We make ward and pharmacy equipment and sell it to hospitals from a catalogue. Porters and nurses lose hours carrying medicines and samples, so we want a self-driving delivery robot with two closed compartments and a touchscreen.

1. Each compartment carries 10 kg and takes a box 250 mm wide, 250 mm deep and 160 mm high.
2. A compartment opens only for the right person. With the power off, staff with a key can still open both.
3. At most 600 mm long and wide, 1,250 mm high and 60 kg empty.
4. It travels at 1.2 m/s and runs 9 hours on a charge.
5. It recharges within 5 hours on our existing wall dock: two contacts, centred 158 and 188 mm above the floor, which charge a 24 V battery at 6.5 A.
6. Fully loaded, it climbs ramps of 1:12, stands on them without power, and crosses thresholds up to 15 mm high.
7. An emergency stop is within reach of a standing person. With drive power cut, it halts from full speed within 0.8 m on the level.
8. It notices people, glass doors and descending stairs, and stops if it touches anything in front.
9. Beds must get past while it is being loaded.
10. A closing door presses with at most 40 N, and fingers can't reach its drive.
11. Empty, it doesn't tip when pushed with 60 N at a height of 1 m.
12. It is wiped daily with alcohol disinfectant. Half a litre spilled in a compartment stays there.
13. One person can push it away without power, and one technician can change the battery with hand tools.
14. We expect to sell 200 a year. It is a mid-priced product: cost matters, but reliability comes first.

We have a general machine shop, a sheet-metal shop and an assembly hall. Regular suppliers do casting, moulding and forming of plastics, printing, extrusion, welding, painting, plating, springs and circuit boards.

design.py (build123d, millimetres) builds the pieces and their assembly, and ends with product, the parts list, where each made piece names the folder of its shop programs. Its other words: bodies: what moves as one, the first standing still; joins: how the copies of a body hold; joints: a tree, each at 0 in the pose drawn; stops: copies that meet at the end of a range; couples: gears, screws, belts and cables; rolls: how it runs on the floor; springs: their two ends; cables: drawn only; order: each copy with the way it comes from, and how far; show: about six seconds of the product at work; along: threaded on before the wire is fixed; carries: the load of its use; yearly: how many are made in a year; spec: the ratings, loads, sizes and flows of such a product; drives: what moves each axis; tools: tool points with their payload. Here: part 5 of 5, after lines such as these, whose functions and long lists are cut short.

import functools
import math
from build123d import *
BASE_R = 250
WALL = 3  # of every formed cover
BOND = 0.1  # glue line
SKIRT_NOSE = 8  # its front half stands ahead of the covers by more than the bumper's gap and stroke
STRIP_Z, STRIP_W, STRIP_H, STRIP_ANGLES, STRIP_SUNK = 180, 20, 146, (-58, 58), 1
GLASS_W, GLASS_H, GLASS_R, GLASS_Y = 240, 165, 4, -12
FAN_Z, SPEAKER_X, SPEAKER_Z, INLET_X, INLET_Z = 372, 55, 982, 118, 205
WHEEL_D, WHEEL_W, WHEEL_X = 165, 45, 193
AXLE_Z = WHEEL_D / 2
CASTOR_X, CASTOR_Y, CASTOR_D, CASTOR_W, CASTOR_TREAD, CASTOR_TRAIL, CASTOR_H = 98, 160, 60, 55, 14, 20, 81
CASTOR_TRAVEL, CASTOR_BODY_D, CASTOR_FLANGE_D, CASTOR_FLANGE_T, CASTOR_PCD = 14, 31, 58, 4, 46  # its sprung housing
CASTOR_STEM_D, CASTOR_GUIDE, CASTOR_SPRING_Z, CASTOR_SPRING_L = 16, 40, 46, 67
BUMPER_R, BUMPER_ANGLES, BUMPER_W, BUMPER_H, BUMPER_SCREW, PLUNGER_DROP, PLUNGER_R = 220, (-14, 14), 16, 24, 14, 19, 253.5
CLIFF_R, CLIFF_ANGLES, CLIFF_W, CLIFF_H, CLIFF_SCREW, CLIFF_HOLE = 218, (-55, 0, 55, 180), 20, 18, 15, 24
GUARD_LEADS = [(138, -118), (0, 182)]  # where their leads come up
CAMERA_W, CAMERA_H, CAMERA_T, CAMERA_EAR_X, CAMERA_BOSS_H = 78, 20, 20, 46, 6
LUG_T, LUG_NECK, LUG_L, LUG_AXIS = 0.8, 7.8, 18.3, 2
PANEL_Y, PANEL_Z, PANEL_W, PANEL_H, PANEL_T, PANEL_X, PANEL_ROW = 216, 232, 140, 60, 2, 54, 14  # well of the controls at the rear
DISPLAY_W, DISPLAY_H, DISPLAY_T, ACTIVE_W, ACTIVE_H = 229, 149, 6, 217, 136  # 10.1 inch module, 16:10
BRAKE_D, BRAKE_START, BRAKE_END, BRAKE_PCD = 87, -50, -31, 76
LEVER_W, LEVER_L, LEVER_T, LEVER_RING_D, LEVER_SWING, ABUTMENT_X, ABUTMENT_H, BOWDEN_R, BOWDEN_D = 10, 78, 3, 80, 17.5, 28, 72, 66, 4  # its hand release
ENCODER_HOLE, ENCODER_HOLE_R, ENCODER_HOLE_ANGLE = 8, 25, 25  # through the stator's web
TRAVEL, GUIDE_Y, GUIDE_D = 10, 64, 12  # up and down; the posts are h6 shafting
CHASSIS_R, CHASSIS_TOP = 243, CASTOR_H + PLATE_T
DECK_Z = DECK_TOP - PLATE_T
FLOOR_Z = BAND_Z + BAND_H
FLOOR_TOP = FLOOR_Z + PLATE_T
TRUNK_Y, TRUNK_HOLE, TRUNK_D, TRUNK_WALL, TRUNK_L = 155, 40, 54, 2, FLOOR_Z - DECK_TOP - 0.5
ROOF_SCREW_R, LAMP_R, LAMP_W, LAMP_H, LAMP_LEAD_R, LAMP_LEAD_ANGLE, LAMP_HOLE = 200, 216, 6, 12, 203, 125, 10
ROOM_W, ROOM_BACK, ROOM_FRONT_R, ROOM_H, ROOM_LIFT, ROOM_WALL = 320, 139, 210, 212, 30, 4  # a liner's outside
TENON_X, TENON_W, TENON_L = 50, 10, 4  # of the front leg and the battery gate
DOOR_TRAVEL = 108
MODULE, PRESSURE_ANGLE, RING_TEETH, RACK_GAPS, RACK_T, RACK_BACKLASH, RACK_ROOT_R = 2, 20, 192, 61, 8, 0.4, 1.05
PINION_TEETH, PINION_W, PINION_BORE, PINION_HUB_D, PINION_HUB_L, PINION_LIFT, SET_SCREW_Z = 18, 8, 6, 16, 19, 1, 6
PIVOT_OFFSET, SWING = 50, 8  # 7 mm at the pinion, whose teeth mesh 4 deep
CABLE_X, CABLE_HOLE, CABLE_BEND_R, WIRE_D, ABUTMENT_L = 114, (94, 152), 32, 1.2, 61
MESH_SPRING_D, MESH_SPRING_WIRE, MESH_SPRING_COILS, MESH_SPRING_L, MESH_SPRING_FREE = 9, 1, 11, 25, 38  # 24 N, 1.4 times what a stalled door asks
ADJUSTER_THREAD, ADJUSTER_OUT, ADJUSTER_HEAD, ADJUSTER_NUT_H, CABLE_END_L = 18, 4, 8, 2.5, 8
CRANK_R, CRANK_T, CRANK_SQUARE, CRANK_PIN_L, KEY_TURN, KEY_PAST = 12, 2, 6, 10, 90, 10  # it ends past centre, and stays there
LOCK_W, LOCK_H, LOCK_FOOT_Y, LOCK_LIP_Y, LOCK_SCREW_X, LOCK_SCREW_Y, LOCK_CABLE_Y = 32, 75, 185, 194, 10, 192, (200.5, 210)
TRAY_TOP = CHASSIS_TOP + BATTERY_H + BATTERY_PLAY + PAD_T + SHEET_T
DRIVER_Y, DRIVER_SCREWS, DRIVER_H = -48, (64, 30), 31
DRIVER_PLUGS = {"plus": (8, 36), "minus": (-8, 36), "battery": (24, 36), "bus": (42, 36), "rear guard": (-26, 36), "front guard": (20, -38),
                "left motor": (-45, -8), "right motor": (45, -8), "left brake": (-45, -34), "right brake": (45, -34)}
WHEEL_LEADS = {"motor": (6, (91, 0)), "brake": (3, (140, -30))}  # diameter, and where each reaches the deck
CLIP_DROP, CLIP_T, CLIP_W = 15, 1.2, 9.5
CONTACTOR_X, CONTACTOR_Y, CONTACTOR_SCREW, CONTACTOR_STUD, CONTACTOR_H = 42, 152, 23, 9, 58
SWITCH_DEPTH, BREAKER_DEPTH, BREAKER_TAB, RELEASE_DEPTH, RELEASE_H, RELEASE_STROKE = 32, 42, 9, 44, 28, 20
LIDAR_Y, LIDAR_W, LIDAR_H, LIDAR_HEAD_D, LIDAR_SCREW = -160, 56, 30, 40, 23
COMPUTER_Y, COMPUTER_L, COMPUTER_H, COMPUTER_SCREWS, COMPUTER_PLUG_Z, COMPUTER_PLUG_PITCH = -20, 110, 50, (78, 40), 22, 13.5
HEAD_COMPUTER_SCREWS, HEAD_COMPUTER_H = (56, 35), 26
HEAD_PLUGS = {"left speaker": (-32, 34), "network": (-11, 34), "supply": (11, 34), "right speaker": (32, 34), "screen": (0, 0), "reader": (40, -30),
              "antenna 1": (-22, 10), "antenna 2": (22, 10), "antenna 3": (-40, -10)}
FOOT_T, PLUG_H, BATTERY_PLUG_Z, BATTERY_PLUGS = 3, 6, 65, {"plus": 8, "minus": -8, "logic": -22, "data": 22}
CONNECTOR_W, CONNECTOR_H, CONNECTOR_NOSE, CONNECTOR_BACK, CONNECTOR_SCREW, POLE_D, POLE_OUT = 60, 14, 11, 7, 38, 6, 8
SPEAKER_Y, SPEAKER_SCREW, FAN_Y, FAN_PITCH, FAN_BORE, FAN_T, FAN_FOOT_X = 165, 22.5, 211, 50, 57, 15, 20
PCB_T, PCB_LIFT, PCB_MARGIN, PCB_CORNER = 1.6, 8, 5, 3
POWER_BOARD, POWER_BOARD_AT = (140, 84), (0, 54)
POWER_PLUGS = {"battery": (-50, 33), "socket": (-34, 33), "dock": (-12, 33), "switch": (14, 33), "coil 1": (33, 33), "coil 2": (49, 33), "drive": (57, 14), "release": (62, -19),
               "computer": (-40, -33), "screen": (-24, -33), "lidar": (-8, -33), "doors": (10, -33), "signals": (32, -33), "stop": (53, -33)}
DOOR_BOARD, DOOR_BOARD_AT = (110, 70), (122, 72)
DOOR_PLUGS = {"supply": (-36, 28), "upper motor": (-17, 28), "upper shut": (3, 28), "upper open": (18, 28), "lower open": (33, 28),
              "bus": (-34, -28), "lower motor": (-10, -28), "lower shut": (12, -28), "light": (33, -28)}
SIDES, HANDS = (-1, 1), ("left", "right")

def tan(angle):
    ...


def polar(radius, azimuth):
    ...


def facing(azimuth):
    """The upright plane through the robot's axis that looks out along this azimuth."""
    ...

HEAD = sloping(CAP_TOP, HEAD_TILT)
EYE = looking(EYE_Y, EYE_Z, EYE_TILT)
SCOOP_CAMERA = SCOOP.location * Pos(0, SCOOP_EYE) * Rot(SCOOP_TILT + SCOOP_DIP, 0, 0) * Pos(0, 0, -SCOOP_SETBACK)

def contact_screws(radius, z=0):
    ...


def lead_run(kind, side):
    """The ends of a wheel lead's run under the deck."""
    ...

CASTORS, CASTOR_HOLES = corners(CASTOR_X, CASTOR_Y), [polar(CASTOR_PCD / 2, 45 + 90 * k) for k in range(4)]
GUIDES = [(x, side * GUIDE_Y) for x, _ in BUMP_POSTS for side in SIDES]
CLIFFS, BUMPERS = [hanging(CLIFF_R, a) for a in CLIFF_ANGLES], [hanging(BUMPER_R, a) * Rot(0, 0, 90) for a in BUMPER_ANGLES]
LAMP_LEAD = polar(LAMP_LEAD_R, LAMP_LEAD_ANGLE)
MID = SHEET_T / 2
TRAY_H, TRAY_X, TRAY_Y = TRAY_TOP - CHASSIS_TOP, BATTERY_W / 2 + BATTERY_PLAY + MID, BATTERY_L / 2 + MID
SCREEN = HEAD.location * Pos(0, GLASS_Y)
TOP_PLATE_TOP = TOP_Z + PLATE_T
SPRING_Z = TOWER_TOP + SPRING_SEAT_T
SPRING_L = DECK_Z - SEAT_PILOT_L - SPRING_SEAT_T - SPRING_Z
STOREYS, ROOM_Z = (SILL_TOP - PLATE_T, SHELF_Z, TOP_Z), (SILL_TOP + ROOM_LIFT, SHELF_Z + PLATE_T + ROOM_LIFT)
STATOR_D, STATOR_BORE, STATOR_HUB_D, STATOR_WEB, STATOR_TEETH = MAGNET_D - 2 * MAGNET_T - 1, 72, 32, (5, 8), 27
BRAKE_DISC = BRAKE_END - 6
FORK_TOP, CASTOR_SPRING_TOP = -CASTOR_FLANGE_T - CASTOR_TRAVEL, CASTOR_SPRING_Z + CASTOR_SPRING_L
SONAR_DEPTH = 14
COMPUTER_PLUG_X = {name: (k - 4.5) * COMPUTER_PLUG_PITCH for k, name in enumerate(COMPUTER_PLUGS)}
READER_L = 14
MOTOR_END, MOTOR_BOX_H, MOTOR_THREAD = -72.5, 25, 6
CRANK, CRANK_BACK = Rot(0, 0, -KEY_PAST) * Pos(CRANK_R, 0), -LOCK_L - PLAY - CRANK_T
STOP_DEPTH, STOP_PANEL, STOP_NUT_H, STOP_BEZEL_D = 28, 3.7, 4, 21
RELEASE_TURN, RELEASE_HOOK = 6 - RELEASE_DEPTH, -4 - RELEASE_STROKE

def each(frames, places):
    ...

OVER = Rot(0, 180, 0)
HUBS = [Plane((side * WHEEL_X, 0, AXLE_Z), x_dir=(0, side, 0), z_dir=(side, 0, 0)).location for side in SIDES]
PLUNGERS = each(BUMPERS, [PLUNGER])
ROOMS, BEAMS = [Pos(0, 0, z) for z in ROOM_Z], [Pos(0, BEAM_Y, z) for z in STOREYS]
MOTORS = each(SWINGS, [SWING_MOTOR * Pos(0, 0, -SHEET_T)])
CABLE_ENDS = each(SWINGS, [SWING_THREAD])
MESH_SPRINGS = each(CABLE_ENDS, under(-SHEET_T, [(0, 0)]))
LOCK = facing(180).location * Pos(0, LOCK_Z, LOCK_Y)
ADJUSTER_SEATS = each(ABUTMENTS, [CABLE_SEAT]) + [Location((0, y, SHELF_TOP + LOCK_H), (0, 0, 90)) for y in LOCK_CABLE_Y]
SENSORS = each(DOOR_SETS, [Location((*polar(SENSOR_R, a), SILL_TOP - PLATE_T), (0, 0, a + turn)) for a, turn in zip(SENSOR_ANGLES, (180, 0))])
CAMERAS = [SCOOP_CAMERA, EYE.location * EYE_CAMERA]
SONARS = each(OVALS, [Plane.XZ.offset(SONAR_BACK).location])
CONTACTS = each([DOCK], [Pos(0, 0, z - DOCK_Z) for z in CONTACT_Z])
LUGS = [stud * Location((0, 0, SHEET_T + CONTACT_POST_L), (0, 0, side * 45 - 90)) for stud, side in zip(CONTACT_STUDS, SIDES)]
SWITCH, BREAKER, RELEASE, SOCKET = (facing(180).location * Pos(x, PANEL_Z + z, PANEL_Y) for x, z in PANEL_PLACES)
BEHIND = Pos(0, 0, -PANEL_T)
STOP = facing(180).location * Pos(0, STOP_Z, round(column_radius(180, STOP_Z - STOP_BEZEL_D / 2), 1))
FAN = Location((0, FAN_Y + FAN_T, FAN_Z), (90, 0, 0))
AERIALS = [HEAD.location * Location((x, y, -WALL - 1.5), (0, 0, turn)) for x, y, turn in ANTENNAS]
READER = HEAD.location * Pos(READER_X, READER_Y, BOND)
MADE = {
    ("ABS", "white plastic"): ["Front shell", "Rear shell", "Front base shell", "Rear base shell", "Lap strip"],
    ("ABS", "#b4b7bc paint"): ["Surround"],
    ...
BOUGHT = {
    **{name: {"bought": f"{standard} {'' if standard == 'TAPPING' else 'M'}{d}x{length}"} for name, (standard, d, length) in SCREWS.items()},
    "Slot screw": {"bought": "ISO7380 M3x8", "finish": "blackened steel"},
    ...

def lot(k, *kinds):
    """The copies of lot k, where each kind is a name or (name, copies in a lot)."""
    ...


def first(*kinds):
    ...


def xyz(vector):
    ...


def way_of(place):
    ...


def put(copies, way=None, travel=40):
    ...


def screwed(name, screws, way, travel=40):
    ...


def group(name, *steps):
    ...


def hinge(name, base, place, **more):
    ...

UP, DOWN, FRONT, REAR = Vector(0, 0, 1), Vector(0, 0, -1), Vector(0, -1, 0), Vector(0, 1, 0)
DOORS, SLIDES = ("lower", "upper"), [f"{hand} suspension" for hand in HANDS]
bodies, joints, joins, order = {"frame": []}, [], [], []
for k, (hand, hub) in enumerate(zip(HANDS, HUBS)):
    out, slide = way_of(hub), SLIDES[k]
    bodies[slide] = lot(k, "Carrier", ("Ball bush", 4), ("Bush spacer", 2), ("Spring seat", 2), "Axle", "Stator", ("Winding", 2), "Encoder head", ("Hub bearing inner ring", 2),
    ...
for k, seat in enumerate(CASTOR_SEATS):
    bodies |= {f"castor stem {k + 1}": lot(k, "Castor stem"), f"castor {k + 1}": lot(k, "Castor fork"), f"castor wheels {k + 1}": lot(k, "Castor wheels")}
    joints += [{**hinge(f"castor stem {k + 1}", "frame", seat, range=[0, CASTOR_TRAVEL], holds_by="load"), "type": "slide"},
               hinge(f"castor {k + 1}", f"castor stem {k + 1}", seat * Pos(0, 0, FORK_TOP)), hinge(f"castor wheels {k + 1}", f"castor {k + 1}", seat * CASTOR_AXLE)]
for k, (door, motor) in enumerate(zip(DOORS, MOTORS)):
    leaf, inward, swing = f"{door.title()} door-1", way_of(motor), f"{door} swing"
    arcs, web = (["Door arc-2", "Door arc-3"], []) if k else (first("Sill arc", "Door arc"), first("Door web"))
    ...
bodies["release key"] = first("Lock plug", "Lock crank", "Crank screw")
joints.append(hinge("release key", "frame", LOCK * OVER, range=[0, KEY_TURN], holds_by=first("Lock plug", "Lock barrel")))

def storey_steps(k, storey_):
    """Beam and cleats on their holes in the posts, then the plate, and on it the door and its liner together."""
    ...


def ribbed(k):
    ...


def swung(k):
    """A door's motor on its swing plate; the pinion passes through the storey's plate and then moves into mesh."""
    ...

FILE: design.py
def cabled(k):
    """A swing plate's spring, and the adjuster whose tip centres it."""
    return [put(lot(k, "Mesh spring"), -way_of(MOTORS[k])), *adjusted(k, REAR)]


def adjusted(k, way):
    return [group(f"adjuster {k + 1}", put(lot(k, "Cable adjuster")), put(lot(k, "Adjuster nut"), -way, 20)), put([f"@adjuster {k + 1}"], way, 20)]


def shell_screws(start, count):
    return [put([f"Shell screw-{start + k * count + i}" for i in range(count)], (side, 0, 0), 25) for k, side in enumerate(SIDES)]


HEAD_UP, SCOOP_IN, EYE_IN = HEAD.z_dir, -way_of(SCOOP_CAMERA), -EYE.z_dir
BASE_TABS, BODY_TABS = first(("Shell tab", 4)), first(("Shell tab", 10))[4:]
joins += [[name, "Front base shell-1", "glue"] for name in first("Bezel", ("Sonar insert", 3), ("Side strip", 2)) + BASE_TABS]
joins += [[*lot(k, "Sonar mesh", "Sonar insert"), "glue"] for k in range(len(SONARS))]
joins += [[name, "Front shell-1", "glue"] for name in first("Lap strip") + BODY_TABS]
joins += [[name, "Cap-1", "glue"] for name in first("Brow", "Eye bezel", "Screen frame", "Fingerprint reader", ("Antenna", 3))]
joins += [[*first(a, b), "glue"] for a, b in (("Eye window", "Eye bezel"), ("Screen glass", "Screen frame"), ("Surround", "Lap strip"), ("Door sill", "Surround"),
                                              ("LED strip", "Floor plate"), ("Light band", "Slot roof"), ("Fascia", "Top plate"))]
joins += [[f"Battery pad-{k}", seat, "glue"] for k, seat in enumerate(first("Tray", "Tray", "Battery gate"), 1)]
joins += [[*lot(k, "Contact stud", "Charging contact"), "press"] for k in range(len(CONTACTS))]
bodies["fan"] = first("Fan rotor")
joints.append(hinge("fan", "frame", FAN))
for button, housing, place, stroke in (("Stop button", "Stop button body", STOP, 4), ("Power button", "Power switch", SWITCH, 3), ("Breaker button", "Breaker", BREAKER, 2)):
    bodies[button.lower()] = first(button)
    joints.append({**hinge(button.lower(), "frame", place * OVER, range=[0, stroke], holds_by=first(button, housing)), "type": "slide"})
bodies["release handle"] = first("Release rod", "Release handle")
joints.append({**hinge("release handle", "frame", RELEASE, range=[0, RELEASE_STROKE], holds_by=first("Release rod", "Release case")), "type": "slide"})
for k, place in enumerate(PLUNGERS):
    bodies[f"bumper plunger {k + 1}"] = lot(k, "Bumper plunger")
    joints.append({**hinge(f"bumper plunger {k + 1}", "frame", place * OVER, range=[0, 4], holds_by=lot(k, "Bumper plunger", "Bumper switch")), "type": "slide"})

# Every screw of the hubs, carriers, frame and door gear takes threadlocker; the axle clamps' get 3 N m. The joins can't say so
order += [
    group("tray", put(first("Tray")), put(first(("Battery pad", 2)), DOWN, 110), *screwed(first("Wheel driver"), first(("Driver screw", 4)), UP), put(first(("Board standoff", 4)), UP),
          *screwed(first("Power board"), first(("Board screw", 4)), UP), *screwed(first("Battery connector", ("Connector pin", 2)), first(("Connector screw", 2)), REAR)),
    group("gate", put(first("Battery gate")), put(["Battery pad-3"], REAR, 20)),
    group("deck", put(first("Deck")), put(first("Lidar"), DOWN), put(first(("Lidar screw", 4), ("Slot pillar", 4), "Grommet"), UP, 60), put(first(("Slot pillar screw", 4), ("Clip standoff", 4)), DOWN, 25),
          *screwed(first(("Motor lead clip", 2), ("Brake lead clip", 2)), first(("Clip screw", 4)), DOWN),
          put(first(("Bump post", 2)), DOWN), put(lot(5, ("Deck screw", 2)), UP), put(first(("Upper buffer", 2)), DOWN)),
    group("floor", put(first("Floor plate")), put(first(("Post", 4), ("Side rail", 2), "Small grommet") + ["Grommet-2"], UP), put(first(("Post screw", 4), ("Roof standoff", 6), "LED strip") + lot(2, ("Stay screw", 4)), DOWN),
          put(first("Light band"), DOWN), *screwed(first("Slot roof"), first(("Roof screw", 6)), DOWN), put(first("Navigation computer", "Fan bracket") + lot(1, ("Board standoff", 4)), UP, 80),
          put(first(("Floor screw", 6)), UP), *screwed(first("Door board"), lot(1, ("Board screw", 4)), UP), *screwed(first("Fan", "Fan rotor"), first(("Fan screw", 4)), REAR)),
    group("sill", put(["@lower door drive"]), *ribbed(0), *swung(0)),
    group("lock", put(first("Lock bracket")), put(first("Lock barrel", "Lock plug"), REAR), put(first("Lock nut"), FRONT), *screwed(first("Lock crank"), first("Crank screw"), FRONT), *adjusted(2, UP), *adjusted(3, UP)),
    group("shelf", put(first("Shelf plate")), *screwed(["Track-2"], lot(1, ("Track screw", 6)), DOWN), *screwed(["Track-4"], lot(3, ("Track screw", 6)), UP), put(["Grommet-4", "Small grommet-5"], UP, 20), *ribbed(1),
          put(["@lock"], UP), put(first(("Lock screw", 2)), DOWN)),
    group("top", put(["@upper door drive"]), *screwed(first("Pinion shroud"), first(("Shroud screw", 2)), DOWN), put(lot(2, ("Cleat", 2)), UP), put(lot(2, ("Shelf screw", 2)), DOWN), *ribbed(2)),
    group("screen frame", put(first("Screen frame")), put(first("Front leg", "Rear leg"), DOWN), put(first(("Frame screw", 4)), HEAD_UP, 20)),
    group("cap", put(first("Cap")), put(first(("Antenna", 3)), -HEAD_UP, 130), put(first("Brow"), DOWN, 100), put(first("Eye bezel"), EYE_IN), put(first("Eye window"), -EYE_IN, 10),
          *screwed(["Depth camera-2"], lot(1, ("Camera screw", 2)), EYE_IN), put(first("Fingerprint reader", "Reader pad"), HEAD_UP, 20),
          put(["@screen frame"], -HEAD_UP, 130), put(first("Screen glass", "Display"), HEAD_UP, 20)),
    group("front shell", put(first("Front shell")), put(first("Lap strip"), REAR, 260), put(first("Surround"), FRONT, 260), put(first("Door sill"), REAR, 260), put(BODY_TABS, REAR)),
    group("rear shell", put(first("Rear shell")), put(first("Stop button body", "Stop button"), REAR), put(first("Stop button nut"), FRONT), put(first("Stop contacts"), FRONT)),
    group("front base", put(first("Front base shell")), put(first("Bezel") + BASE_TABS, REAR), *screwed(["Depth camera-1"], first(("Camera screw", 2)), SCOOP_IN),
          *(step for k, place in enumerate(SONARS) for step in (put(lot(k, "Sonar insert"), -way_of(place)), put(lot(k, "Sonar mesh"), way_of(place), 10),
                                                            *screwed(lot(k, "Sonar"), lot(k, ("Sonar screw", 2)), -way_of(place)))),
          *(put(lot(k, "Side strip"), -facing(a).z_dir) for k, a in enumerate(STRIP_ANGLES))),
    *(group(f"contact {k + 1}", put(lot(k, "Charging contact")), put(lot(k, "Contact stud"), REAR, 25)) for k in range(len(CONTACTS))),
    group("contact block", put(first("Contact block")), put(["@contact 1", "@contact 2"], REAR, 25),
          *(put(lot(k, name), way * way_of(place), 25) for k, place in enumerate(each(CONTACTS, contact_screws(0))) for name, way in (("Contact screw", 1), ("Contact nut", -1))),
          *(put(first((name, 2)), FRONT, 20) for name in ("Contact post", "Contact lug", "Contact washer", "Stud nut")),
          put(first("Power switch", "Power button"), REAR, 70), put(first("Breaker", "Breaker button"), FRONT), put(first("Charging socket", "Switch nut"), FRONT),
          put(first("Release case", "Release rod"), FRONT), put(first("Socket nut", "Breaker nut", "Release nut"), REAR), put(first("Release handle"), REAR)),

    put(first("Chassis")), put(first(("Guide post", 4)) + first(("Small grommet", 3))[1:3], UP),
    # The guide posts' screws are tightened once the carriers have lined them up
    put(first(("Chassis screw", 10))[6:], DOWN), put(first(("Lower buffer", 4)), UP, 200), put(["@left carrier", "@right carrier"], UP, 220),
    put(["@left drive", "@right drive"], DOWN, 180), *(put(lot(k, ("Brake screw", 3)), -way_of(hub)) for k, hub in enumerate(HUBS)), *screwed(first(("Axle clamp", 2)), first(("Clamp screw", 4)), DOWN, 90),
    put(first(("Pillar", 6), ("Side stay", 2)), UP), put(first(("Chassis screw", 6), ("Stay screw", 4), ("Skirt mount", 4), ("Floor sensor", 4)), DOWN),
    *(put(lot(k, "Bumper switch", "Bumper plunger"), DOWN) for k in range(2)), put(first(("Guard screw", 12)), DOWN),
    *(put(lot(k, "Castor housing", "Castor spring", "Castor stem", "Castor fork", "Castor wheels"), DOWN, 130) for k in range(4)), put(first(("Castor screw", 16)), UP),

    put(["@tray"], UP, 200), put(first(("Contactor", 2)), UP, 200), put(first(("Tray screw", 2), ("Contactor screw", 4), ("Dock spacer", 2)), UP, 200), put(["@contact block"], UP, 200),
    put(first(("Spring", 4)), UP, 140), put(lot(1, ("Spring seat", 4)), UP), *screwed(["@deck"], first(("Deck screw", 10)) + lot(1, ("Stay screw", 4)), UP, 140),
    *screwed(first("Slot liner"), first(("Slot screw", 4)), UP, 70), put(first("Trunk tube"), UP, 60), *screwed(["@floor"], lot(1, ("Slot pillar screw", 4)), UP),
    *storey_steps(0, "@sill"), *cabled(0), *storey_steps(1, "@shelf"), put(["Beam-3"], UP), put(lot(2, ("Beam bolt", 2)), REAR),
    {"put": ["@top"], "path": [[0, 0, 7.2], [0, 14, 0], [0, 0, 4.5], [0, 30, 0], [0, 0, 100]]}, put(first(("Top screw", 4)) + lot(4, ("Beam screw", 2)), UP, 50),
    *swung(1), *screwed(first("Abutment"), first(("Abutment screw", 2)), UP, 50), *cabled(1),
    put(first("Fascia", "Screen computer", ("Speaker", 2)), UP, 60), put(first(("Head screw", 8)), UP, 60),
    put(["@cap"], UP, 160), put(first(("Leg screw", 2)), REAR, 150),
    put(["@front shell"], FRONT, 300), put(["@rear shell"], REAR, 300), *shell_screws(5, 3),
    put(first("Battery"), FRONT, 360), {"put": ["@gate"], "path": [[0, 0, TENON_L + 1], [0, -160, 0]]}, put(first(("Gate screw", 2)), FRONT, 25),
    put(["@front base"], FRONT, 300), put(first("Rear base shell"), REAR, 300), *shell_screws(1, 2),
    *screwed(first("Skirt"), first(("Skirt screw", 4)), DOWN, 150),
]


# ---------------------------------------------------------------- Harness
def cable(d, *turns, colour="black", rides=(), last="frame", bend=3.3):
    """A lead along straight runs with bends of so many diameters; its first marks move with the bodies in `rides`, and its end with `last`."""
    points = [Vector(turn) for turn in turns]
    ways = [(b - a).normalized() for a, b in zip(points, points[1:])]
    marks = [(points[0], ways[0])]
    for corner, onward, before, after in zip(points[1:], points[2:], ways, ways[1:]):
        reach = min(bend * d * tan(before.get_angle(after) / 2), (onward - corner).length - 0.5)
        marks += [(corner - before * reach, before), (corner + after * reach, after)]
    marks.append((points[-1], ways[-1]))
    held = [*rides, *["frame"] * (len(marks) - len(rides) - 1), last]
    return {"d": d, "finish": f"{colour} rubber", "through": [[body, xyz(point), xyz(way)] for body, (point, way) in zip(held, marks)]}


def leaving(plug, z):
    """From an upright plug to the height at which its lead crosses."""
    return plug, (plug[0], plug[1], z)


def entering(plug, z):
    return leaving(plug, z)[::-1]


def outlet(place, x, y, z, way, length):
    """From a point of a unit straight out along one of the unit's directions."""
    start = Vector(x, y, z)
    return [(place * Pos(point)).position for point in (start, start + Vector(way) * length)]


def lane(i, j, start, end):
    """One of the trunk's nine lanes."""
    return [(7.5 * i, TRUNK_Y + 7.5 * j, z) for z in (start, end)]


def plugs(table, x, y, z):
    return {name: (x + a, y + b, z) for name, (a, b) in table.items()}


def to_computer(name):
    return [(COMPUTER_PLUG_X[name], COMPUTER_Y + COMPUTER_L / 2 + PLUG_H + y, PLUG_Z) for y in (40, 0)]


def from_battery(name, y, z):
    return [(BATTERY_PLUGS[name], *place) for place in ((TRAY_Y + MID + CONNECTOR_BACK, CHASSIS_TOP + BATTERY_PLUG_Z), (y, CHASSIS_TOP + BATTERY_PLUG_Z), (y, z))]


def bowden(k):
    """From a brake's lever, through its abutment and round the castor, to the release handle."""
    side, x, z = SIDES[k], WHEEL_X + BRAKE_DISC + LEVER_T / 2, AXLE_Z + BOWDEN_R
    hook, turn = outlet(RELEASE * BEHIND, -side * 2.2, -4.5, RELEASE_HOOK, (0, 0, -1), RELEASE_HOOK - RELEASE_TURN)
    return (side * x, LEVER_W / 2, z), (side * x, ABUTMENT_X + 24, z), (side * 150, 150, z), (side * 118, 190, z), (side * 70, 190, z), (turn.X, turn.Y, z), turn, hook


def door_release(k):
    """The sheath from the lock's bracket to a swing plate's abutment, and the wire in it from the crank to the plate."""
    side, y, z = -SIDES[k], LOCK_CABLE_Y[k], MESH_SPRINGS[k].position.Z
    start, end = ((seat * Pos(0, 0, ADJUSTER_OUT + 2)).position for seat in (ADJUSTER_SEATS[2 + k], ADJUSTER_SEATS[k]))
    hole, over = (side * CABLE_HOLE[0], CABLE_HOLE[1]), TOP_PLATE_TOP + 38 if k else STOREYS[0] - 36
    turns = [(0, y, start.Z + 40), (*hole, start.Z + 40 + 100 * k), (*hole, over), (side * (CABLE_X + 6), 100, over), (end.X, 30, z)]
    pin = (LOCK * CRANK * Pos(0, 0, CRANK_BACK - (7, 3.2)[k])).position
    return [cable(BOWDEN_D, start, *turns, end, bend=CABLE_BEND_R / BOWDEN_D),
            cable(WIRE_D, pin, (0, y, start.Z - ADJUSTER_THREAD - 6), *turns, CABLE_ENDS[k].position + REAR * CABLE_END_L,
                  colour="grey", rides=["release key"], last=f"{DOORS[k]} swing", bend=CABLE_BEND_R / WIRE_D)]


def clipped(kind, side):
    """A wheel lead's last run: through its clip and down to the driver."""
    z = DECK_Z - CLIP_DROP - CLIP_T - WHEEL_LEADS[kind][0] / 2
    return lead_run(kind, side)[0] + UP * z, *entering(DRIVER[f"{HANDS[side > 0]} {kind}"], z)


PLUG_Z = FLOOR_TOP + COMPUTER_PLUG_Z
POWER = plugs(POWER_PLUGS, *POWER_BOARD_AT, TRAY_TOP + PCB_LIFT + PCB_T)
DOOR = plugs(DOOR_PLUGS, *DOOR_BOARD_AT, FLOOR_TOP + PCB_LIFT + PCB_T)
DRIVER = plugs(DRIVER_PLUGS, 0, DRIVER_Y, TRAY_TOP + DRIVER_H + PLUG_H)
HEAD_PC = plugs(HEAD_PLUGS, 0, GLASS_Y, TOP_PLATE_TOP + HEAD_COMPUTER_H + PLUG_H)
STUDS = [(i * CONTACTOR_X + j * CONTACTOR_STUD, CONTACTOR_Y, CHASSIS_TOP + CONTACTOR_H) for i in SIDES for j in SIDES]
BREAKER_OUT, BREAKER_IN = (outlet(BREAKER * BEHIND, 0, side * BREAKER_TAB, -BREAKER_DEPTH, (0, 0, -1), 17) for side in SIDES)
LEAD_X = WHEEL_X - 2.5
SONAR_LEADS = [[outlet(place, side * 14, 0, -SONAR_DEPTH, (0, 0, -1), 13) for side in SIDES] for place in SONARS]
SENSOR_LEADS = [outlet(place, 6.5, 0, -3.5, (1, 0, 0), 14) for place in SENSORS]
MOTOR_LEADS = [outlet(place, MOTOR_END + 6, 0, -MOTOR_BOX_H, (0, 0, -1), 16) for place in MOTORS]
CAMERA_LEADS = [outlet(place, -30, 0, -CAMERA_T, (0, 0, -1), 14) for place in CAMERAS]
CONTACT_LEADS = [outlet(lug, LUG_L, 0, LUG_AXIS, (1, 0, 0), 24) for lug in LUGS]
CLIFF_LEADS = [[outlet(place, 5, -side * CLIFF_W / 2, 11, (0, -side, 0), 12) for side in SIDES] for place in CLIFFS]
BUMPER_LEADS = [[outlet(place, -side * BUMPER_W / 2, 0, 11, (-side, 0, 0), 12) for side in SIDES] for place in BUMPERS]
GUARD_ROOTS = [outlet(place, -CLIFF_W / 2, 0, 11, (-1, 0, 0), 12) for place in CLIFFS[2:]]

# Rails
#   24 V drives, 30 A peak: battery > 40 A breaker > contactor 1 > contactor 2 > wheel driver, on 4 mm2 leads.
#   24 V door motors, 2 A fuse: contactor 2 > power board > door board's bridges. So the contactors cut all four drives.
#   24 V logic, 4 A: battery's second pair of poles > power board (10 A fuse, power switch) > door board (1 A fuse).
#   Charging, through diodes: dock contacts 6.5 A, of which the running robot takes 1.5, so 4.8 h for 24 Ah; charging socket 3.5 A.
#   12 V, 3 A, two converters on the power board: navigation computer; screen computer and lidar.
#   5 V, 0.5 A, converter on the door board: its controller, its bus and the door encoders.
# Stop circuit, 24 V, 1 A fuse
#   Release handle's NC contact > one NC contact of the stop button for each coil > coil > a transistor that the navigation computer holds on.
#   The computer reads both stop contacts and both mirror contacts. After a stop it arms again only when that is confirmed on the screen and neither
#   contactor has stuck: contactor 1 first, and contactor 2 half a second later.
# Precharge, across contactor 2 only, so that the breaker and contactor 1 cut it too
#   Stud between the contactors > 0.14 A resettable fuse > transistor > 48 ohm > diode > drive rail. The transistor is off once contactor 2 is armed or the stop is pressed.
#   Into a short it passes 0.55 A from a full pack, until the fuse trips in about a second.
# Loads
#   Hub motors, 12 A peak each, with Hall sensors and ring encoders: wheel driver, one lead through each axle. The encoder's wires pass the stator's web to join it.
#   Brakes, 24 V 0.75 A, held at half voltage: the driver's brake outputs. They drop when the contactors do; the release handle frees them without power.
#   Floor sensors and bumper switches: a front and a rear chain on the driver's stop inputs, each of which bars travel that way.
#   Door motors, with encoders: an H-bridge each on the door board, limited to 0.4 A, which is 23 N at the door's edge.
#   The key release needs no power; after it each door finds its limit sensor again.
#   Limit sensors: its four inputs. LED strip, 0.35 A: its transistor.
#   Lidar, depth cameras, ultrasonic sensors (one RS485 chain), fan, door board (RS485), the power board's dock signal: navigation computer.
#   Its CAN bus runs to the wheel driver and on to the battery, which reports charge, current and temperature.
#   Touchscreen, fingerprint reader, speakers, antennas: screen computer, which has an Ethernet lead to the navigation computer.
# Each lead to the cap or to a shell has a service loop of 150 or more, so that a hand can reach its plug.
cables = [
    cable(4.5, *from_battery("plus", 136, 0)[:2], *BREAKER_IN[::-1], colour="red"),
    cable(4.5, *BREAKER_OUT, STUDS[3], colour="red"),
    cable(4.5, *leaving(STUDS[2], 166), *entering(STUDS[1], 166), colour="red"),
    cable(4.5, *leaving(STUDS[0], 212), (-20, 60, 264), *entering(DRIVER["plus"], 264), colour="red"),
    cable(4.5, *from_battery("minus", 126, 244), (-16, 30, 244), *entering(DRIVER["minus"], 244)),
    cable(4, *from_battery("logic", 124, 214), *entering(POWER["battery"], 214)),
    cable(3, *from_battery("data", 122, 240), *entering(DRIVER["battery"], 240), colour="grey"),
    cable(3, *outlet(Pos(STUDS[0]), -4.5, 0, -6, (-1, 0, 0), 14), (-69.5, 152, 222), (-69.5, 108, 222), (62, 108, 222), *entering(POWER["drive"], 222), colour="red"),
    cable(3, *outlet(Pos(STUDS[2]), 0, -4.5, -6, (0, -1, 0), 16), (40, 126, 228), *entering((POWER["drive"][0] - 8, *POWER["drive"][1:]), 228), colour="orange"),
    *(cable(3, *outlet(Pos(side * CONTACTOR_X, CONTACTOR_Y, CHASSIS_TOP), side * 8, -17, 25, (0, -1, 0), 20), (side * (CONTACTOR_X + 8), CONTACTOR_Y - 37, 203),
            *entering(POWER[f"coil {2 - k}"], 214)) for k, side in enumerate(SIDES[::-1])),
    cable(3.5, *outlet(SWITCH, 0, 3.5, -SWITCH_DEPTH, (0, 0, -1), 16), (-64, 130, 238), (-60, 100, 228), *entering(POWER["switch"], 228)),
    cable(3.5, *outlet(SOCKET, 3.8, 0, -PANEL_T - 12, (0, 0, -1), 24), (-36, 150, 216), *entering(POWER["socket"], 216)),
    cable(2.5, *outlet(RELEASE * BEHIND, -9, -8, -30, (-1, 0, 0), 12), (36, 184, 206), (70, 182, 206), (72, 120, 214), *entering(POWER["release"], 214), colour="yellow"),
    *(cable(2.5, *lead, (lead[1].X, 200, lead[1].Z + 6), (lead[1].X / 2, 160, 200), *entering((POWER["dock"][0] - side * 2, *POWER["dock"][1:]), 219 + side * 2), colour=colour)
      for lead, side, colour in zip(CONTACT_LEADS, SIDES, ("black", "red"))),
    *(cable(6, *leaving((side * LEAD_X, 0, AXLE_Z - STATOR_BORE / 2), AXLE_Z), (side * 91, 0, AXLE_Z), (side * 91, 0, 125), (side * 93, 45, 180),
            *clipped("motor", side), rides=5 * [slide]) for side, slide in zip(SIDES, SLIDES)),
    *(cable(2, *outlet(hub, *polar(ENCODER_HOLE_R, ENCODER_HOLE_ANGLE), STATOR_WEB[1], (0, 0, -1), STATOR_WEB[1] + WHEEL_X - LEAD_X), (hub * Pos(*polar(STATOR_BORE / 2, 7), LEAD_X - WHEEL_X)).position,
            colour="grey", rides=3 * [slide], last=slide) for hub, slide in zip(HUBS, SLIDES)),
    *(cable(3, *leaving((side * (WHEEL_X + BRAKE_START + 7), 0, AXLE_Z + BRAKE_D / 2), 180), (side * 175, -40, 215),
            *clipped("brake", side), rides=2 * [slide]) for side, slide in zip(SIDES, SLIDES)),
    *(cable(BOWDEN_D, *bowden(k), rides=[f"{hand} brake lever", SLIDES[k], SLIDES[k]], last="release handle", bend=10) for k, hand in enumerate(HANDS)),
    *door_release(0), *door_release(1),
    cable(3, *CLIFF_LEADS[0][1], *((*polar(239, a), 72) for a in (-40, -26)), *BUMPER_LEADS[0][0][::-1], colour="grey"),
    cable(3, *BUMPER_LEADS[0][1], *CLIFF_LEADS[1][0][::-1], colour="grey"),
    cable(3, *CLIFF_LEADS[1][1], *BUMPER_LEADS[1][0][::-1], colour="grey"),
    cable(3, *BUMPER_LEADS[1][1], *((*polar(239, a), 72) for a in (26, 40)), *CLIFF_LEADS[2][0][::-1], colour="grey"),
    cable(3, *GUARD_ROOTS[0], *((*GUARD_LEADS[0], z) for z in (68, 215)), *entering(DRIVER["front guard"], 240), colour="grey"),
    cable(3, *GUARD_ROOTS[1], *((*GUARD_LEADS[1], z) for z in (68, 110)), (-16, 142, 140), (-26, 135, 236), *entering(DRIVER["rear guard"], 238), colour="grey"),
    cable(4, *leaving(POWER["computer"], 246), *lane(-1, -1, 246, PLUG_Z), *to_computer("supply")),
    cable(4, *leaving(POWER["doors"], 240), *lane(1, 0, 240, 378), (32, 116, 378), *entering(DOOR["supply"], 378)),
    cable(4, *leaving(POWER["screen"], 234), *lane(0, 0, 234, 1016), *entering(HEAD_PC["supply"], 1016)),
    cable(4, *leaving(POWER["stop"], 228), *lane(0, 1, 228, 1002), (100, 160, 1000), *outlet(STOP, -11, 0, 8 - STOP_DEPTH, (-1, 0, 0), 65)[::-1], colour="yellow"),
    cable(4, *leaving(POWER["signals"], 234), *lane(1, 1, 234, PLUG_Z - 5), *to_computer("stop"), colour="yellow"),
    cable(3, *leaving(POWER["lidar"], 261), (-8, LIDAR_Y + LIDAR_W / 2, 261)),
    cable(4, *leaving(DRIVER["bus"], 252), *lane(0, -1, 252, PLUG_Z), *to_computer("driver"), colour="grey"),
    cable(4, (20, LIDAR_Y + LIDAR_W / 2, 256), (20, 110, 256), *lane(1, -1, 256, PLUG_Z), *to_computer("lidar"), colour="blue"),
    cable(3.5, *CAMERA_LEADS[0], (-44, -186, 245), (-44, -180, 170), (-44, -145, 170), (-42, -140, 260), (-42, 110, 258), *lane(-1, 0, 258, PLUG_Z + 6), *to_computer("camera"), colour="grey"),
    cable(3, *SONAR_LEADS[0][1], *SONAR_LEADS[1][0][::-1], colour="grey"),
    cable(3, *SONAR_LEADS[1][1], *SONAR_LEADS[2][0][::-1], colour="grey"),
    cable(3, *SONAR_LEADS[0][0], (-132, -136, 125), (-110, -118, 125), (-95, -112, 230), (-50, -100, 265), (-50, 120, 250), *lane(-1, 1, 250, PLUG_Z + 12), *to_computer("sonar"), colour="grey"),
    cable(3, *leaving(DOOR["bus"], 372), (84, 100, 372), *to_computer("doors"), colour="grey"),
    cable(2.5, *outlet(FAN, 30, -12, 2, (1, 0, 0), 11), (41, 170, PLUG_Z), *to_computer("fan"), colour="red"),
    cable(3, *leaving(DOOR["light"], 362), *((*LAMP_LEAD, z) for z in (362, FLOOR_Z - 9)), (*polar(LAMP_R, LAMP_LEAD_ANGLE), FLOOR_Z - 9), colour="white"),
    cable(3.5, *MOTOR_LEADS[0], (98, -20, 366), *entering(DOOR["lower motor"], 372), rides=3 * ["lower swing"]),
    cable(3, *SENSOR_LEADS[0], (-150, -95, 365), (115, -95, 365), *entering(DOOR["lower shut"], 365), colour="grey"),
    cable(3, *SENSOR_LEADS[1], (48, 176, 372), (100, 176, 372), *entering(DOOR["lower open"], 372), colour="grey"),
    cable(3.5, *MOTOR_LEADS[1], (-62, -30, 1008), (-30, 70, 1004), *lane(1, -1, 1004, 372), (34, 122, 372), *entering(DOOR["upper motor"], 372), rides=3 * ["upper swing"]),
    cable(3, *SENSOR_LEADS[2], (120, 0, 980), (88, 55, 999), (50, 110, 999), *lane(1, 0, 998, 394), (30, 110, 384), *entering(DOOR["upper shut"], 384), colour="grey"),
    cable(3, *SENSOR_LEADS[3], (-26, 186, 990), *lane(1, 1, 998, 366), (36, 126, 366), *entering(DOOR["upper open"], 366), colour="grey"),
    cable(4, *leaving(HEAD_PC["network"], 1022), *lane(0, -1, 1022, 384), *to_computer("screen"), colour="blue"),
    cable(3.5, *CAMERA_LEADS[1], (60, -148, 1018), (60, -122, 1018), (-26, -122, 1022), (-26, 100, 1026), *lane(-1, -1, 1026, 378), *to_computer("head camera"), colour="grey"),
    *(cable(2.5, (side * SPEAKER_X, SPEAKER_Y - 9, 980), (side * SPEAKER_X, 135, 980), (side * 32, 105, 1010), *entering(HEAD_PC[f"{hand} speaker"], 1010), colour="red") for hand, side in zip(HANDS, SIDES)),
    cable(4, *outlet(SCREEN, 20, 40, BOND - WALL - DISPLAY_T, (0, 0, -1), 30), (115, 32, 1036), (115, -12, 1032), *entering(HEAD_PC["screen"], 1032)),
    cable(2.5, *outlet(READER, 0, 0, -READER_L, (0, 0, -1), 35), (146, 65, 1018), (120, 65, 1016), (115, -42, 1014), *entering(HEAD_PC["reader"], 1014)),
    *(cable(1.5, *outlet(AERIALS[k], 0, 0, 0, (0, 0, -1), 55), (side * 125, 125, 1026), (side * 125, 108, 1020), (side * 22, 108, 1018), *entering(HEAD_PC[f"antenna {k + 1}"], 1018)) for k, side in enumerate(SIDES)),
    cable(1.5, *outlet(AERIALS[2], 0, 0, 0, (0, 0, -1), 50), (-150, 75, 1020), (-130, 75, 1020), (-125, -22, 1018), *entering(HEAD_PC["antenna 3"], 1018)),
]

WHEEL_TORQUE, WHEEL_PEAK, WHEEL_SPEED, DOOR_RATIO = 6, 12, 834, RING_TEETH / PINION_TEETH  # 1.2 m/s
product = {
    "name": "Hospital delivery robot",
    "yearly": 200,
    "pieces": {**{name: {"folder": name.lower().replace(" ", "_"), "material": material, "finish": finish} for (material, finish), names in MADE.items() for name in names}, **BOUGHT},
    "bodies": bodies,
    "joins": joins,
    "joints": joints,
    "stops": [*({"joint": slide, "at": at, "between": [f"Carrier-{k + 1}", buffer]} for k, slide in enumerate(SLIDES) for at, buffer in ((-TRAVEL, f"Lower buffer-{2 * k + 1}"), (TRAVEL, f"Upper buffer-{k + 1}"))),
              *({"joint": f"{door} swing", "at": at, "between": [f"Swing plate-{k + 1}", f"Swing bush-{2 * k + 2}"]} for k, door in enumerate(DOORS) for at in (0, SWING)),
              *({"joint": f"castor stem {k + 1}", "at": at, "between": lot(k, name, "Castor housing")} for k in range(4) for at, name in ((0, "Castor stem"), (CASTOR_TRAVEL, "Castor fork")))],
    "couples": [*({"follows": f"{door} pinion", "drive": f"{door} door", "ratio": DOOR_RATIO, "between": lot(k, "Pinion", "Rack")} for k, door in enumerate(DOORS)),
                *({"follows": f"{hand} brake lever", "drive": "release handle", "ratio": LEVER_SWING / RELEASE_STROKE, "cable": True} for hand in HANDS),
                *({"follows": f"{door} swing", "drive": "release key", "ratio": SWING / KEY_TURN, "cable": True} for door in DOORS)],
    "springs": [*({"copy": f"Spring-{k + 1}", "from": [SLIDES[k // 2], [x, y, SPRING_Z]], "to": ["frame", [x, y, SPRING_Z + SPRING_L]]} for k, (x, y) in enumerate(GUIDES)),
                *({"copy": f"Mesh spring-{k + 1}", "from": [f"{door} swing", xyz(seat.position)], "to": ["frame", xyz((seat * Pos(0, 0, MESH_SPRING_L)).position)]}
                  for k, (door, seat) in enumerate(zip(DOORS, MESH_SPRINGS))),
                *({"copy": f"Castor spring-{k + 1}", "from": [f"castor stem {k + 1}", [x, y, CASTOR_H + CASTOR_SPRING_Z]], "to": ["frame", [x, y, CASTOR_H + CASTOR_SPRING_TOP]]}
                  for k, (x, y) in enumerate(CASTORS))],
    "rolls": {"along": [0, -1, 0], "wheels": [[f"{hand} wheel", f"Tyre-{k + 1}"] for k, hand in enumerate(HANDS)] + [[f"castor wheels {k + 1}", f"Castor wheels-{k + 1}"] for k in range(4)]},
    "drives": [*({"joint": f"{hand} wheel", "by": lot(k, "Stator", "Magnet ring"), "rated": WHEEL_TORQUE, "peak": WHEEL_PEAK, "speed": WHEEL_SPEED, "brake": True} for k, hand in enumerate(HANDS)),
               *({"joint": f"{door} door", "by": lot(k, "Door motor", "Door motor shaft"), "rated": 2.7, "peak": 5, "speed": 360 / DOOR_RATIO} for k, door in enumerate(DOORS))],
    "tools": [{"on": f"Liner-{k + 1}", "at": xyz(room.position + UP * ROOM_WALL), "payload_kg": 10} for k, room in enumerate(ROOMS)],
    "carries": [{"on": [f"Liner-{k + 1}"], "newtons": 100} for k in range(2)],
    "cables": cables,
    "order": order,
    "show": [{"light": True, "seconds": 0.3}, {"move": {"roll": -400}, "seconds": 1.4}, {"move": {"upper door": DOOR_TRAVEL}, "seconds": 1.1},
             {"move": {"upper door": 0, "lower door": DOOR_TRAVEL}, "seconds": 1.3}, {"move": {"lower door": 0}, "seconds": 1.1}, {"move": {"roll": 0}, "seconds": 1.3}],
    # Mean power: electronics 36 W, dimmed light 2, contactors 6, and 29 for motors and brakes over three tenths of the time
    "spec": {"size": [2 * BASE_R, 2 * BASE_R + SKIRT_NOSE, 1098], "grams": 50000, "volts": 24, "watts": 53, "run_hours": 9},
}
